# Centrifugal filter, 0.22 µm, with 50 mL screw-cap tube

## Who and why
Laboratory staff clear particles from water-based samples too large for a syringe filter. They want to load a sample, spin it in the centrifuge they own, and keep the filtrate in the tube that collected it. The filter is used once.

## Volume and price
- 500,000 units a year
- A cheap consumable, bought in packs

## What it must do
- Take 25 mL of sample through a 0.22 µm filter within 10 minutes
- Leave no more than 0.5 mL of sample behind, in fixed-angle rotors of 25° to 45°
- Let no sample pass round the filter
- Keep 25 mL of filtrate clear of the filter when upright
- Store up to 50 mL afterwards, closed and leak-free, with volumes readable to 1 mL

## Handling
- Filling opening at least 20 mm across
- Closes in two turns or fewer, at no more than 0.7 N·m to open or close
- Used filter comes out by hand with less than 5 N
- Room to write a sample name on the filter

## Fit
- Rotor and rack holes for 50 mL conical tubes: 30.2 to 31 mm, at a pitch of 36 mm or more
- Tube body 29.3 ± 0.3 mm just under the neck, closed length 115 ± 2 mm, cone 15 mm high

## Limits
- 2,500 x g at the tip, 4 to 50 °C
- Empty mass 20 g or less
- Outside wiped with 70% ethanol
- Sold non-sterile; no autoclaving
- No glue or metal touching the sample

## Maker
A general labware firm with plastics forming, machining, printing, welding and assembly, and outside suppliers of filter media, elastomers, metal parts and packaging.

The designer's answer:

**What the spin does to 25 mL**

At 2,500 x g, 25 mL of water weighs 0.025 x 9.81 x 2,500 = 610 N. That sets the structure. The rating is at the tube's tip and the filter sits nearer the axis, so a real rotor loads it less, but I size for the whole 610 N.

The other hard fact is the rotor angle. The liquid surface stands nearly parallel to the rotor's axis, so a full sample leans against the closure. The sample chamber must be sealed at the top, yet air must leave the tube as filtrate enters, and get back above the sample as it falls.

**Where the sample hangs**

I put the sample in a cup inside the tube. It could rest on a step recessed into a wider neck, which would keep the closed length at 115 mm. But sunk flush with the tube's rim, its flange leaves fingertips no edge to lift it by. Hanging the cup by a flange on top of the rim leaves that edge free, so I choose that and accept a taller unit during the spin.

The cup is 59 mm long with a 1 mm wall. It holds 26.1 mL to the brim. Its foot hangs 54.9 mm above the tube's tip, and 25 mL of filtrate reaches about 54.4 mm.

The filter could stand upright in the cup's sides, where particles settle past it. But any sill below it holds liquid: each millimetre across a 23.4 mm bore is 0.43 mL, nearly the whole allowance. A flat floor has no sill. It also gives one round seal and a wetting area 18.2 mm across, 260 mm². Passing 25 mL in 10 minutes asks about 1 mL a minute from each square centimetre.

**A floor that carries 610 N and still drains**

The membrane is a bought disc, 21.4 x 0.15 mm, PES on a polypropylene nonwoven. Put wholly on the 23.4 mm floor, 610 N makes 1.4 MPa. The disc can't span much at that pressure, so it lies on fine ribs 0.6 mm wide at 1.1 mm pitch. Across a gap of about 0.53 mm, bending stress is p·w²/2t² = 1.4 x 0.28 / 0.045, about 9 MPa.

Below and across the ribs run three bars, 3.8 mm wide and 5.2 mm deep, with one cross rib. Taken alone as a simply supported beam over 19 mm, the middle bar carries 1.4 x 4.6 = 6.5 N/mm and sees about 18 MPa. Polypropylene yields near 30 MPa at room temperature and about 20 at 50 °C, so bars 3 mm wide, at 23 MPa, would yield when warm. The cross rib and fixed ends help, but this isn't a generous margin. The slots between the bars are 0.8 mm wide; with the windows beside them they leave about 60 mm² open. The ribs that cross them cover about half of that, and the 28 mm² left is still ample for 2.5 mL a minute. The ribs stand 0.3 mm above the bars, so filtrate runs off over the bars as well as between them.

The disc's edge is heat sealed to a ledge, 1.2 mm wide under the disc. Polypropylene backing on a polypropylene cup needs no glue or retaining ring.

The cup weighs about 6.5 g, which adds 160 N in the spin. So the flange passes 770 N to the rim, over a ring from 28.6 to 30.1 mm: 69 mm² and 11 MPa. The plain cup wall has about 81 mm² and sees 9 MPa lengthwise; 8 mm above the ledge, 43 mm of sample still press with 1.06 MPa, which makes 13 MPa round it. It thickens inward to 1.5 mm at the ledge and outward under the flange, which keeps the bore free of undercuts.

**Air out, air in**

A groove 1.5 mm wide runs up the cup's neck, under the flange and up its edge. It opens the tube to the screw thread, outside the sample's seal.

A hole above the sample would let liquid out in an angled rotor. Instead the membrane has a water-repelling edge 1.6 mm wide. It reaches 0.4 mm inside the heat seal, and on the side nearest the rotor's axis it should stay dry and pass air upward. Being a full ring, it works whichever way round the cup stands.

**One cap for two seats**

The same cap must seal the cup during the spin and the bare tube afterwards. A liner could do both, but it is another piece touching the sample. I use a thin plug under the ceiling, 28.5 mm across and 2 mm long. On the bare tube it wedges about 0.1 mm a side into the tapered mouth, then the ceiling stops on the rim. Over the cup, the plug's nose presses on the flat top of the flange, inside the vent notch.

The thread is 32.5 x 2.5 mm with two starts, so the cap advances 5 mm a turn. It closes the bare tube in 1.7 turns. Over the cup 5.1 mm of thread is engaged, one turn. The lead angle is 2.9°, far below the friction angle, so it holds itself. With friction of 0.2, each newton of clamp takes about 7.2 N·mm, so 550 N·mm gives 76 N on the flange.

The cap is HDPE, soft enough to seal without a gasket. Its widest point is 35.5 mm, against the 36 mm hole pitch. Ninety shallow flutes give grip.

**The tube**

The barrel grows to 29.3 mm under the neck, with a 0.8 mm wall and 0.5° of draft. Clear polypropylene takes ethanol wipes; polystyrene is clearer but more brittle. At the top of the cone the wall carries the sample, cup, cap and its own upper part, about 41 g or 1,000 N, on 68 mm²: 15 MPa. Once the sample is through, its 39 mm column presses on the same wall with 0.96 MPa, which makes about 16 MPa round it.

Fifty marks, one at each millilitre, are placed from the bore's calculated volume. Marks 5 mL apart would leave single millilitres to the eye. Each is a pair of ticks 0.1 mm high with a gap of about 7 mm between them. At every fifth mark the ticks are longer and the gap holds a raised figure, from 5 to 50.

**Moulding and assembly**

At 500,000 a year all three plastic pieces are injection moulded. The tube is gated at the tip. Splits form its thread and scale, and the core forms the rim so that no parting line crosses it. The cap is gated in the top, and its core unscrews. The cup is gated under the middle of its grid. Its core and cavity shut on each other in the slits, and a writing patch 33 mm long is textured into the cavity.

Assembly starts by blowing the pieces clean. The cup stands in a nest that bears under its ledge, the disc goes in through the mouth, and a heated ring seals its edge. Inspection and sample leak tests follow. For the pack, the cap is screwed onto the bare tube to a set torque, and the finished filter is laid loose beside it.

**Check against the brief**

- **25 mL sample, 50 mL store:** met; 26.1 mL to the brim before the neck is thickened, and 50 mL stands about 15 mm below the tube's rim.
- **Ten minutes:** to be tested.
- **0.5 mL left behind:** missed in shallow rotors. At 34° the filtrate leans up to the membrane once its centre reaches 60.4 – 9.5 x tan 56° = 46 mm, about 20 mL. Of 25 mL, I estimate 0.4 mL stays at 45°, 1.0 at 34° and 2.0 at 25°. Curing 25° means raising the floor nearly 15 mm and losing about 7 mL of sample. I keep the capacity; users can load 20 mL at 34° and 17 mL at 25°, and the buyer must say whether such loads will do.
- **No bypass:** to be tested, at the heat seal and at the plug's nose, where a full sample leaning on the cap pushes against the 76 N clamp.
- **Filtrate clear of the filter upright:** to be checked on moulded tubes; only 0.5 mm, or 0.3 mL, as drawn.
- **Leak-free storage:** to be tested on moulded tubes.
- **Volumes to 1 mL:** met; a mark at every millilitre up to 50, 1.7 to 1.9 mm apart on the barrel, and a figure at every fifth.
- **Opening:** met, 25.5 mm.
- **Turns and torque:** 1.7 turns, met. Closing is set at 0.55 N·m and opening should take less; to be tested.
- **Lift-out under 5 N:** to be tested with a wet film. The cup weighs 0.06 N, but its flange overhangs the rim by only 0.15 mm and wants fingertips.
- **Writing room:** met, 33 mm by about 24 mm round the wall.
- **Body and cone:** met; 29.3 mm and 15 mm.
- **Hole size:** met; about 29.4 mm over the raised figures, or 29.7 mm with the body's 0.3 mm tolerance, enters a 30.2 mm hole.
- **Hole pitch:** met, but thinly; at 36 mm the 35.5 mm caps clear each other by 0.5 mm with the tubes centred, and play in the holes lets neighbours touch.
- **Closed length:** met; 113.4 mm in storage and 116.8 mm in the spin, both within 115 ± 2 mm. A tube that closed at 115 mm would stand 118.4 mm in the spin, and rotor lids need that room. The spin length has only 0.2 mm to spare, so it must be measured on moulded parts.
- **2,500 x g, 4 to 50 °C:** to be tested. The flange's root may see a local peak near 50 MPa and yield there, and warm running cuts the margin. The floor's bars, at 18 MPa, stay just below short-time yield at 50 °C, but over a ten-minute spin they can creep, and their sag has still to be worked out. The neck needs a thicker wall, but the bore must narrow all the way down to stay free of undercuts, so the cup's spare 1.1 mL buys at most 0.28 mm and leaves a peak near 40 MPa. How the flange hangs on the wall has still to be worked out, with a spin at 50 °C to prove it; a larger radius at the root would foul the tube's mouth, 0.2 mm away.
- **Mass:** met, 17 g.
- **Ethanol wipe; no glue or metal at the sample:** met by the materials.
- **Non-sterile, no autoclaving:** met; this is what leaves HDPE open for the cap.
- **Air return:** the dry edge needs a spin test. If ethanol wets it, suction may hold back about 1 mL until the cap is eased and the unit spun again.
- **Cheap:** not costed; three mouldings and one bought disc.

**Open points, not yet in the model below**

- **Holding up release:** the cup's neck wall, the sag of the floor's bars, the buyer's answer on smaller loads, and the tests named above.

design.py (build123d, millimetres) builds the pieces and their assembly, and ends with product, the parts list, where each made piece names the folder of its shop programs. Its other words: bodies: what moves as one, the first standing still; joins: how the copies of a body hold; joints: a tree, each at 0 in the pose drawn; after: joints that move first; holds_by: the pair that keeps a setting, or hand, or load; loose: taken away before the rest moves; stops: copies that meet at the end of a range; order: each copy with the way it comes from, and how far; show: about six seconds of the product at work; stands: false if it is held, hung or bolted down; comes_out: pulls right out; beside: lies by the product; tube: a soft hose that may be pinched shut; yearly: how many are made in a year; spec: the ratings, loads, sizes and flows of such a product; turn: leaves its place by turning.

FILE: design.py
"""Centrifugal filter, 0.22 um: a 25 mL insert for a 50 mL conical tube with a screw cap."""
from math import atan, cos, degrees, pi, radians, sin, tan

from build123d import *


DRAFT = 0.5
LEAN = tan(radians(DRAFT))
ROOT_R = 0.3  # in loaded inside corners

# Tube, z = 0 at the tip: "tube 50", for rotor and rack holes of 30.2 to 31
CAPPED_L, TUBE_D, CONE_L = 113.4, 29.3, 15
TIP_D, CONE_BLEND = 7, 2
TUBE_WALL, TIP_WALL, CAP_TOP = 0.8, 1, 1
NECK_L, RIM_D, RIM_LAND = 11, 30.1, 1.2
MOUTH_D, FLARE_L = 28.6, 4  # the mouth's taper leads the insert in and is the seat of the cap's plug
THREAD_D, PITCH, STARTS, THREAD_L = 32.5, 2.5, 2, 8.5  # the maker's own round thread, 0.85 deep, drawn plain at its crests
MARKS_ML = range(1, 51)
TICK_L, LONG_TICK_L, TICK_W, TICK_H, TICK_GAP = 3.2, 5, 0.4, 0.1, 7.4
FIGURE_W, FIGURE_H, FIGURE_PITCH, STROKE_W = 1.4, 2.4, 2.6, 0.4  # width and height between the middles of the strokes
STROKES = {"a": (0, 2), "b": (1, 1), "c": (1, -1), "d": (0, -2), "e": (-1, -1), "f": (-1, 1), "g": (0, 0)}
DIGITS = ("abcdef", "bc", "abged", "abgcd", "fgbc", "afgcd")  # 0 to 5, all that the figures 5 to 50 need
TUBE_L = CAPPED_L - CAP_TOP
NECK_Z = TUBE_L - NECK_L
THREAD_TOP = TUBE_L - RIM_LAND
LEAD = PITCH * STARTS

# Cap, z = 0 at its mouth. Its plug wedges 0.1 a side into the tube's mouth before the ceiling stops on the rim.
# Over the insert the plug's nose seals on the unbroken top of the flange, and the unit is 116.8 long.
CAP_H, CAP_D, CAP_EDGE_R = 12, 35.2, 1.2
BAND_D, BAND_H, CAP_MOUTH_D = 35.5, 1.2, 33.2
FLUTES, FLUTE_D, FLUTE_DEPTH = 90, 0.8, 0.3
PLUG_D, PLUG_L, PLUG_ROOT, PLUG_TIP, NOSE_R = 28.5, 2, 0.9, 0.8, 0.3  # drawn unbent
CEILING_Z = CAP_H - CAP_TOP
NOSE_Z = CEILING_Z - PLUG_L
CAP_Z = CAPPED_L - CAP_H
CAP_THREAD_Z = THREAD_TOP - THREAD_L - CAP_Z

# Insert, z = 0 at its foot. It holds 26 mL to the brim, and 25 mL of filtrate stand 0.5 below its foot.
# In a 34 degree rotor the filtrate leans up to the membrane, and 20 mL is the most that runs right through.
INSERT_L, INSERT_D, INSERT_WALL = 59, 27.4, 1
FLANGE_D, FLANGE_T, FLANGE_R, BRIM_R = 30.4, 1.5, 0.2, 0.5
NECK_D = 28.2  # the wall thickens outward under the flange, along the taper of the tube's mouth
HAUNCH_D, HAUNCH_L, HAUNCH_R = 23.4, 8, 1  # it thickens inward to 1.5 where the floor hangs on it
FOOT_D, FOOT_BORE, FOOT_H, FOOT_R, BEAD = 26.5, 23.8, 1, 0.5, 0.1
GRID_D, WINDOW_D, WINDOW_R = 21.4, 18.4, 0.6
BAR_PITCH, BAR_W, CROSS_W, GRID_ANGLE = 4.6, 3.8, 2.6, 8
BAR_DRAFT, STEEP_DRAFT = 1.5, 3
LEDGE_Z, LEDGE_T, OPEN_D = 5.5, 2.5, 19  # the membrane's seat, cored from below
RIBS, RIB_PITCH, RIB_W, RIB_H = 17, 1.1, 0.6, 1.2  # fine upper tier, across the bars, that the membrane lies on
DRAIN = 0.3  # the ribs stand this far above the bars, so that filtrate runs off over them
PATCH_L, PATCH_ARC, PATCH_T = 33, 100, 0.05
VENT_W, VENT_DEPTH, VENT_ANGLE = 1.5, 0.3, -10
SEAT_Z = INSERT_L - FLANGE_T
FLARE_Z = SEAT_Z - FLARE_L
HAUNCH_Z = LEDGE_Z + HAUNCH_L
BAR_TOP = LEDGE_Z - DRAIN

# Membrane. Its edge repels water and reaches 0.4 inside the heat seal. On the side nearest the rotor's axis, under 3 bar,
# that ring stays dry and lets the tube's air back above the sample: no suction builds, whichever way round the insert stands.
MEMBRANE_D, MEMBRANE_T, MEMBRANE_EDGE = 21.4, 0.15, 1.6


def tube_r(z):
    """Outside radius of the tube at height z."""
    if z < CONE_L:
        return TIP_D / 2 + (tube_r(CONE_L) - TIP_D / 2) * z / CONE_L
    return TUBE_D / 2 - (NECK_Z - z) * LEAN


def insert_r(z):
    """Outside radius of the insert's plain wall at height z."""
    return INSERT_D / 2 - (FLARE_Z - z) * LEAN


TUBE_BORE = [(tube_r(TIP_WALL) - TIP_WALL, TIP_WALL), (tube_r(CONE_L) - TUBE_WALL, CONE_L + TUBE_WALL / 4),
             (tube_r(TUBE_L - FLARE_L) - TUBE_WALL, TUBE_L - FLARE_L), (MOUTH_D / 2, TUBE_L)]
INSERT_BORE = [(HAUNCH_D / 2, LEDGE_Z), *((insert_r(z) - INSERT_WALL, z) for z in (HAUNCH_Z, INSERT_L))]


def level(ml):
    """Height at which the upright tube holds ml, from the frustums of its bore."""
    left = ml * 1000
    for (r0, z0), (r1, z1) in zip(TUBE_BORE, TUBE_BORE[1:]):
        flare = (r1 - r0) / (z1 - z0)
        r = (r0**3 + 3 * flare * left / pi) ** (1 / 3)
        if r <= r1:
            return z0 + (r - r0) / flare
        left -= pi * (r1**3 - r0**3) / (3 * flare)


def corners(section, *heights):
    """The corners of a half section at these heights, off its axis."""
    return [v for v in section.vertices() if v.X > 0.1 and any(abs(v.Y - z) < 0.01 for z in heights)]


def corner(section, r, z):
    return section.vertices().sort_by_distance((r, z))[0]


def make_tube():
    with BuildPart() as tube:
        with BuildSketch(Plane.XZ) as wall:
            Polygon((0, 0), (TIP_D / 2, 0), (tube_r(CONE_L), CONE_L), (TUBE_D / 2, NECK_Z),
                    (THREAD_D / 2, THREAD_TOP - THREAD_L), (THREAD_D / 2, THREAD_TOP),
                    (RIM_D / 2, THREAD_TOP), (RIM_D / 2, TUBE_L), *TUBE_BORE[::-1], (0, TIP_WALL), align=None)
            fillet(corners(wall, 0, CONE_L), CONE_BLEND)
            fillet(corners(wall, TUBE_BORE[0][1], TUBE_BORE[1][1]), CONE_BLEND - TUBE_WALL)
            fillet(corner(wall, RIM_D / 2, THREAD_TOP), ROOT_R)
        revolve(axis=Axis.Z)
        # scale: a pair of V ticks at each mark, longer at every fifth, engraved in the mould, so that they don't notch the wall
        gap = degrees(2 * TICK_GAP / TUBE_D)
        for fifth, length in ((False, TICK_L), (True, LONG_TICK_L)):
            arc = degrees(2 * length / TUBE_D)
            heights = [level(ml) for ml in MARKS_ML if (ml % 5 == 0) == fifth]
            for start in (gap / 2, -gap / 2 - arc):
                with BuildSketch(Plane.XZ.rotated((0, 0, start))):
                    for z in heights:
                        Polygon((tube_r(z) + TICK_H, z), *((tube_r(h) - TICK_H, h) for h in (z + TICK_W, z - TICK_W)), align=None)
                revolve(axis=Axis.Z, revolution_arc=arc)
        # figures: in the gap of every fifth mark, units on the right and tens on the left, each digit flat on the barrel
        for ml in MARKS_ML[4::5]:
            z = level(ml)
            for side, digit in zip((1, -1), reversed(str(ml))):
                turn = degrees(side * FIGURE_PITCH / 2 / tube_r(z))
                with BuildSketch(Plane.YZ.rotated((0, 0, turn)).offset(tube_r(z) - TICK_H)):
                    for stroke in DIGITS[int(digit)]:
                        x, y = STROKES[stroke]
                        size = (STROKE_W, FIGURE_H / 2 + STROKE_W) if x else (FIGURE_W + STROKE_W, STROKE_W)
                        with Locations((x * FIGURE_W / 2, z + y * FIGURE_H / 4)):
                            Rectangle(*size)
                extrude(amount=2 * TICK_H)
    return tube.part


def make_cap():
    nose_r = PLUG_D / 2 - PLUG_L * LEAN
    with BuildPart() as cap:
        with BuildSketch(Plane.XZ) as wall:
            Polygon((CAP_MOUTH_D / 2, 0), (BAND_D / 2, 0), (BAND_D / 2 - BAND_H * LEAN, BAND_H), (CAP_D / 2, BAND_H),
                    (CAP_D / 2 - (CAP_H - BAND_H) * LEAN, CAP_H), (0, CAP_H), (0, CEILING_Z),
                    (PLUG_D / 2 - PLUG_ROOT, CEILING_Z), (nose_r - PLUG_TIP, NOSE_Z), (nose_r, NOSE_Z), (PLUG_D / 2, CEILING_Z),
                    (THREAD_D / 2, CEILING_Z), (THREAD_D / 2, CAP_THREAD_Z), align=None)
            fillet(corners(wall, CAP_H), CAP_EDGE_R)
            fillet(corners(wall, NOSE_Z), NOSE_R)
            fillet([corner(wall, r, CEILING_Z) for r in (PLUG_D / 2 - PLUG_ROOT, THREAD_D / 2)], ROOT_R)
        revolve(axis=Axis.Z)
        # grip: the flutes between the ribs run out in the rounded edge
        with BuildSketch(Plane.XY.offset(BAND_H)):
            with PolarLocations(CAP_D / 2 - FLUTE_DEPTH + FLUTE_D / 2, FLUTES):
                Circle(FLUTE_D / 2)
        extrude(amount=CAP_H, taper=-DRAFT, mode=Mode.SUBTRACT)
    return cap.part


def make_insert():
    lean, under = tan(radians(STEEP_DRAFT)), LEDGE_Z - LEDGE_T
    floor = Plane.XY.offset(BAR_TOP).rotated((0, 0, GRID_ANGLE))
    with BuildPart() as insert:
        with BuildSketch(Plane.XZ) as wall:
            Polygon((FOOT_BORE / 2, 0), (FOOT_D / 2, 0), (FOOT_D / 2, FOOT_H), (FOOT_D / 2 - BEAD, under),
                    (insert_r(HAUNCH_Z), HAUNCH_Z), (INSERT_D / 2, FLARE_Z), (NECK_D / 2, SEAT_Z), (FLANGE_D / 2, SEAT_Z),
                    (FLANGE_D / 2, INSERT_L), *INSERT_BORE[::-1], (OPEN_D / 2, LEDGE_Z), (OPEN_D / 2, BAR_TOP),
                    (OPEN_D / 2 + (BAR_TOP - under) * lean, under), (FOOT_BORE / 2 - under * lean, under), align=None)
            fillet(corners(wall, 0), FOOT_R)
            fillet(corner(wall, FOOT_BORE / 2, under), ROOT_R)
            fillet(corner(wall, *INSERT_BORE[0]), HAUNCH_R)
            fillet(corner(wall, *INSERT_BORE[-1]), BRIM_R)
            fillet(corner(wall, NECK_D / 2, SEAT_Z), FLANGE_R)
        revolve(axis=Axis.Z)
        # grid: four slots and four windows in a disc leave three bars and a cross rib
        with BuildSketch(-floor):
            Circle(GRID_D / 2)
            with GridLocations(CROSS_W + GRID_D, BAR_PITCH, 2, 2):
                SlotOverall(GRID_D, BAR_PITCH - BAR_W, mode=Mode.SUBTRACT)
        extrude(amount=BAR_TOP, taper=BAR_DRAFT)
        with BuildSketch(-floor) as windows:
            Circle(WINDOW_D / 2)
            Rectangle(GRID_D, 2 * BAR_PITCH + BAR_W, mode=Mode.SUBTRACT)
            Rectangle(CROSS_W, GRID_D, mode=Mode.SUBTRACT)
            fillet(windows.vertices(), WINDOW_R)
        extrude(amount=LEDGE_Z, taper=-BAR_DRAFT, mode=Mode.SUBTRACT)
        # fine ribs, with slits of 0.5 between them; over the cross rib they run together
        for side, height in ((floor, DRAIN), (-floor, RIB_H - DRAIN)):
            with BuildSketch(side):
                with GridLocations(RIB_PITCH, 0, RIBS, 1):
                    Rectangle(RIB_W, GRID_D)
                Rectangle(CROSS_W, GRID_D)
                Circle(OPEN_D / 2 + RIB_W / 2, mode=Mode.INTERSECT)
            extrude(amount=height, taper=STEEP_DRAFT)
        # writing patch: a frosted texture, drawn as a smooth raised panel
        with BuildSketch(Plane.XZ.rotated((0, 0, -PATCH_ARC / 2))):
            skin = [(insert_r(SEAT_Z - PATCH_L), SEAT_Z - PATCH_L), (INSERT_D / 2, FLARE_Z), (NECK_D / 2, SEAT_Z)]
            Polygon(*((r + PATCH_T, z) for r, z in skin), *((r - PATCH_T, z) for r, z in skin[::-1]), align=None)
        revolve(axis=Axis.Z, revolution_arc=PATCH_ARC)
        # vent: a groove up the neck, under the flange and up its edge opens the tube to the thread, outside the sample's seal
        with BuildSketch(Plane.YZ.rotated((0, 0, VENT_ANGLE))):
            with Locations((NECK_D / 2 - FLANGE_R, SEAT_Z + VENT_DEPTH), (FLANGE_D / 2 - VENT_DEPTH, INSERT_L)):
                Rectangle(FLANGE_T, FLARE_L, align=(Align.MIN, Align.MAX))
        extrude(amount=VENT_W / 2, both=True, mode=Mode.SUBTRACT)
    return insert.part


def make_membrane():
    with BuildPart() as membrane:
        with BuildSketch():
            Circle(MEMBRANE_D / 2)
        extrude(amount=MEMBRANE_T)
    return membrane.part


def point(place, x, y, z):
    return (place * Pos(x, y, z)).position


def lying(r0, z0, r1, z1):
    tilt = atan((r1 - r0) / (z1 - z0))
    return Pos(0, 0, r0 * cos(tilt) - z0 * sin(tilt)) * Rot(0, degrees(tilt) - 90, 0)


def neck_thread(male, start, end):
    return [{"male": male, "d": THREAD_D, "pitch": PITCH, "starts": STARTS, "from": [0, 0, start], "to": [0, 0, end]}]


TUBE_THREADS = neck_thread(True, THREAD_TOP - THREAD_L, THREAD_TOP)
CAP_THREADS = neck_thread(False, CAP_THREAD_Z, CEILING_Z - RIM_LAND)

TUBE_ROLL, INSERT_ROLL, INSERT_YAW = -38, -59, 2.1
TUBE_AT = lying(tube_r(CONE_L), CONE_L, BAND_D / 2, CAP_Z) * Rot(0, 0, TUBE_ROLL)
INSERT_AT = Pos(-29.5, -44.5) * Rot(0, 0, INSERT_YAW) * lying(FOOT_D / 2, FOOT_R, FLANGE_D / 2, SEAT_Z) * Rot(0, 0, INSERT_ROLL)
TUBE_AXIS, INSERT_AXIS = (point(place, 0, 0, 1) - place.position for place in (TUBE_AT, INSERT_AT))
RIM, FLANGE = point(TUBE_AT, 0, 0, TUBE_L), point(INSERT_AT, 0, 0, SEAT_Z)

# The insert is loose. The hand draws it back by LIFT, carries it in front of the mouth on the one flat arc
# that lays flange on rim and axis on axis, and slides it in.
LIFT = 80
CARRY_AXIS = (RIM - FLANGE).cross(TUBE_AXIS - INSERT_AXIS).normalized()
CARRY = CARRY_AXIS.cross(INSERT_AXIS).get_signed_angle(CARRY_AXIS.cross(TUBE_AXIS), CARRY_AXIS)
CARRY_AT = (RIM + FLANGE) / 2 + CARRY_AXIS.cross(RIM - FLANGE) / (2 * tan(radians(CARRY / 2)))

# Cap angles: the plug free of the mouth, its nose touching the flange, off the thread (1.7 turns), and lifted on out of the insert's way.
SEAT_GIVE = 0.1  # the cap springs this far under the 80 N of its closing torque
TIGHTEN, PLUG_FREE, CAP_ON_FLANGE, CAP_FREE, CAP_AWAY = (
    360 * rise / LEAD for rise in (SEAT_GIVE, PLUG_L, PLUG_L + FLANGE_T, THREAD_L, LIFT + CAP_H + FLANGE_T))
CAP_SEALED = CAP_ON_FLANGE - TIGHTEN  # drawn down past the touch, the nose seals and clamps the flange on the rim
CAP_GRIP, FLANGE_GRIP = point(TUBE_AT, 0, CAP_D / 2, CAP_Z + CAP_H / 2), point(INSERT_AT, FLANGE_D / 2, 0, INSERT_L)


def act(name, curve, **how):
    return {"act": name, "from": curve[0][0], "to": curve[-1][0], "curve": curve, "source": "worked", **how}


TURN_CAP = dict(joint="cap", grip="Cap-1", at=CAP_GRIP, hold="Tube-1", by=[["Cap-1", "Tube-1"]])
TURN_CAP_ON_INSERT = dict(TURN_CAP, by=[["Cap-1", "Tube-1"], ["Cap-1", "Insert-1"]])
MOVE_INSERT = dict(joint="insert.slide", grip="Insert-1", at=FLANGE_GRIP, hold="Tube-1", by=[["Insert-1", "Tube-1"]])
MOVE_TUBE = dict(mate="tube 50 hole", grip="Cap-1", at=CAP_GRIP, by=["weight"])

if __name__ == "__main__":
    assembly = Compound(children=[
        TUBE_AT * make_tube(),  # Tube-1
        TUBE_AT * Pos(0, 0, CAP_Z) * make_cap(),  # Cap-1
        INSERT_AT * make_insert(),  # Insert-1
        INSERT_AT * Pos(0, 0, LEDGE_Z) * make_membrane(),  # Membrane-1
    ])

product = {
    "name": "Centrifugal filter 0.22 um, 25 mL, in a 50 mL tube",
    "yearly": 500000,
    "pieces": {
        "Tube": {"folder": "tube", "material": "PP medical", "finish": "clear", "threads": TUBE_THREADS},
        "Cap": {"folder": "cap", "material": "HDPE", "finish": "#4a9fe0 plastic", "threads": CAP_THREADS},
        "Insert": {"folder": "insert", "material": "PP medical", "finish": "clear"},
        # the material is that of the backing; the porous layer on it is PES
        "Membrane": {"bought": f"filter membrane disc {MEMBRANE_D} x {MEMBRANE_T}, 0.22 um, hydrophilic, "
                               f"with a hydrophobic edge of {MEMBRANE_EDGE}, on a PP nonwoven backing",
                     "material": "PP", "finish": "white plastic", "grams": 0.03},
    },
    "bodies": {"tube": ["Tube-1"], "cap": ["Cap-1"], "insert": ["Insert-1", "Membrane-1"]},
    "joins": [["Membrane-1", "Insert-1", "weld"]],  # the backing is heat sealed to the ledge all round
    "joints": [
        # it works over the seated insert, down to CAP_SEALED; with the loose insert taken out it runs on to the rim at 0
        {"name": "cap", "type": "screw", "on": "tube", "moves": "cap", "at": RIM, "axis": TUBE_AXIS, "pitch": LEAD,
         "range": [0, CAP_AWAY], "comes_out": True, "holds_by": ["Cap-1", "Tube-1"], "after": {"insert.turn": CARRY}},
        {"name": "insert", "type": "turn-slide", "on": "tube", "moves": "insert", "at": CARRY_AT, "axis": TUBE_AXIS,
         "about": CARRY_AXIS, "range": {"slide": [0, LIFT], "turn": [0, CARRY]}, "comes_out": True, "loose": True, "holds_by": "hand",
         "after": {"cap": CAP_AWAY, "insert.slide": LIFT, "insert.turn": CARRY}},
    ],
    "stops": [{"joint": "cap", "at": 0, "between": ["Cap-1", "Tube-1"]},
              {"joint": "insert.slide", "at": 0, "between": ["Insert-1", "Tube-1"]}],
    "stands": False,  # laid down it can roll, and it can't stand on its cone: in use a hand, rack or rotor holds it
    "beside": ["Insert-1", "Membrane-1"],
    "order": [
        {"put": ["Tube-1"]},
        {"put": ["Cap-1"], "from": TUBE_AXIS, "travel": CAP_H},
        {"group": "filter", "steps": [{"put": ["Insert-1"]}, {"put": ["Membrane-1"], "from": INSERT_AXIS, "travel": INSERT_L}]},
        {"put": ["@filter"], "from": [0, 0, 1], "travel": 40},
    ],
    "show": [
        {"move": {"cap": CAP_FREE}, "seconds": 1},
        {"move": {"cap": CAP_AWAY, "insert.slide": LIFT}, "seconds": 1.2},
        {"move": {"insert.turn": CARRY}, "seconds": 0.8},
        {"move": {"insert.slide": 0}, "seconds": 1.2},
        {"move": {"cap": CAP_FREE}, "seconds": 0.8},
        {"move": {"cap": CAP_ON_FLANGE}, "seconds": 1},
    ],
    "spec": {
        "loads": [{"on": "Membrane-1", "newtons": 610, "way": -INSERT_AXIS}],  # 25 mL of water at 2,500 x g
        "mates": [["Tube-1", "tube 50"]],
        "wetted": ["Tube-1", "Cap-1", "Insert-1", "Membrane-1"],
        "meets": ["water", "ethanol"], "range_c": [4, 50], "rcf": 2500, "grams": 17,
        # through the membrane's pores. 14 bar and 610 N take the whole sample at the tip's 2,500 x g;
        # in a rotor the membrane lies further in than the tip, and bears about 6 bar
        "flows": [{"of": "water", "bar": 14, "in": point(INSERT_AT, 0, 0, SEAT_Z), "out": point(INSERT_AT * Rot(0, 0, GRID_ANGLE), BAR_PITCH, BAR_PITCH / 2, 0)}],
        # the plug's rub is 200 N mm; over the insert the cap ends on the flange, a turn after the thread takes
        "acts": [
            act("screw cap open", [[0, 350], [TIGHTEN, 200], [PLUG_FREE, 20], [CAP_FREE, 10]], **TURN_CAP),
            act("lower the insert into the tube", [[SEAT_Z, -0.06], [0, -0.06]], **MOVE_INSERT),
            act("screw cap close on the insert", [[CAP_FREE, 10], [CAP_ON_FLANGE, 20], [CAP_SEALED, 550]], **TURN_CAP_ON_INSERT),
            act("tube into hole of the rotor", [[100, -0.43], [0, -0.43]], **MOVE_TUBE),
            act("tube from hole of the rotor", [[0, 0.43], [100, 0.43]], **MOVE_TUBE),
            act("screw cap open off the insert", [[CAP_SEALED, 350], [CAP_ON_FLANGE, 20], [CAP_FREE, 10]], **TURN_CAP_ON_INSERT),
            act("lift the insert out", [[0, 0.06], [SEAT_Z, 0.06]], **MOVE_INSERT),
            act("screw cap close", [[CAP_FREE, 10], [PLUG_FREE, 20], [TIGHTEN, 200], [0, 550]], **TURN_CAP),
        ],
    },
}
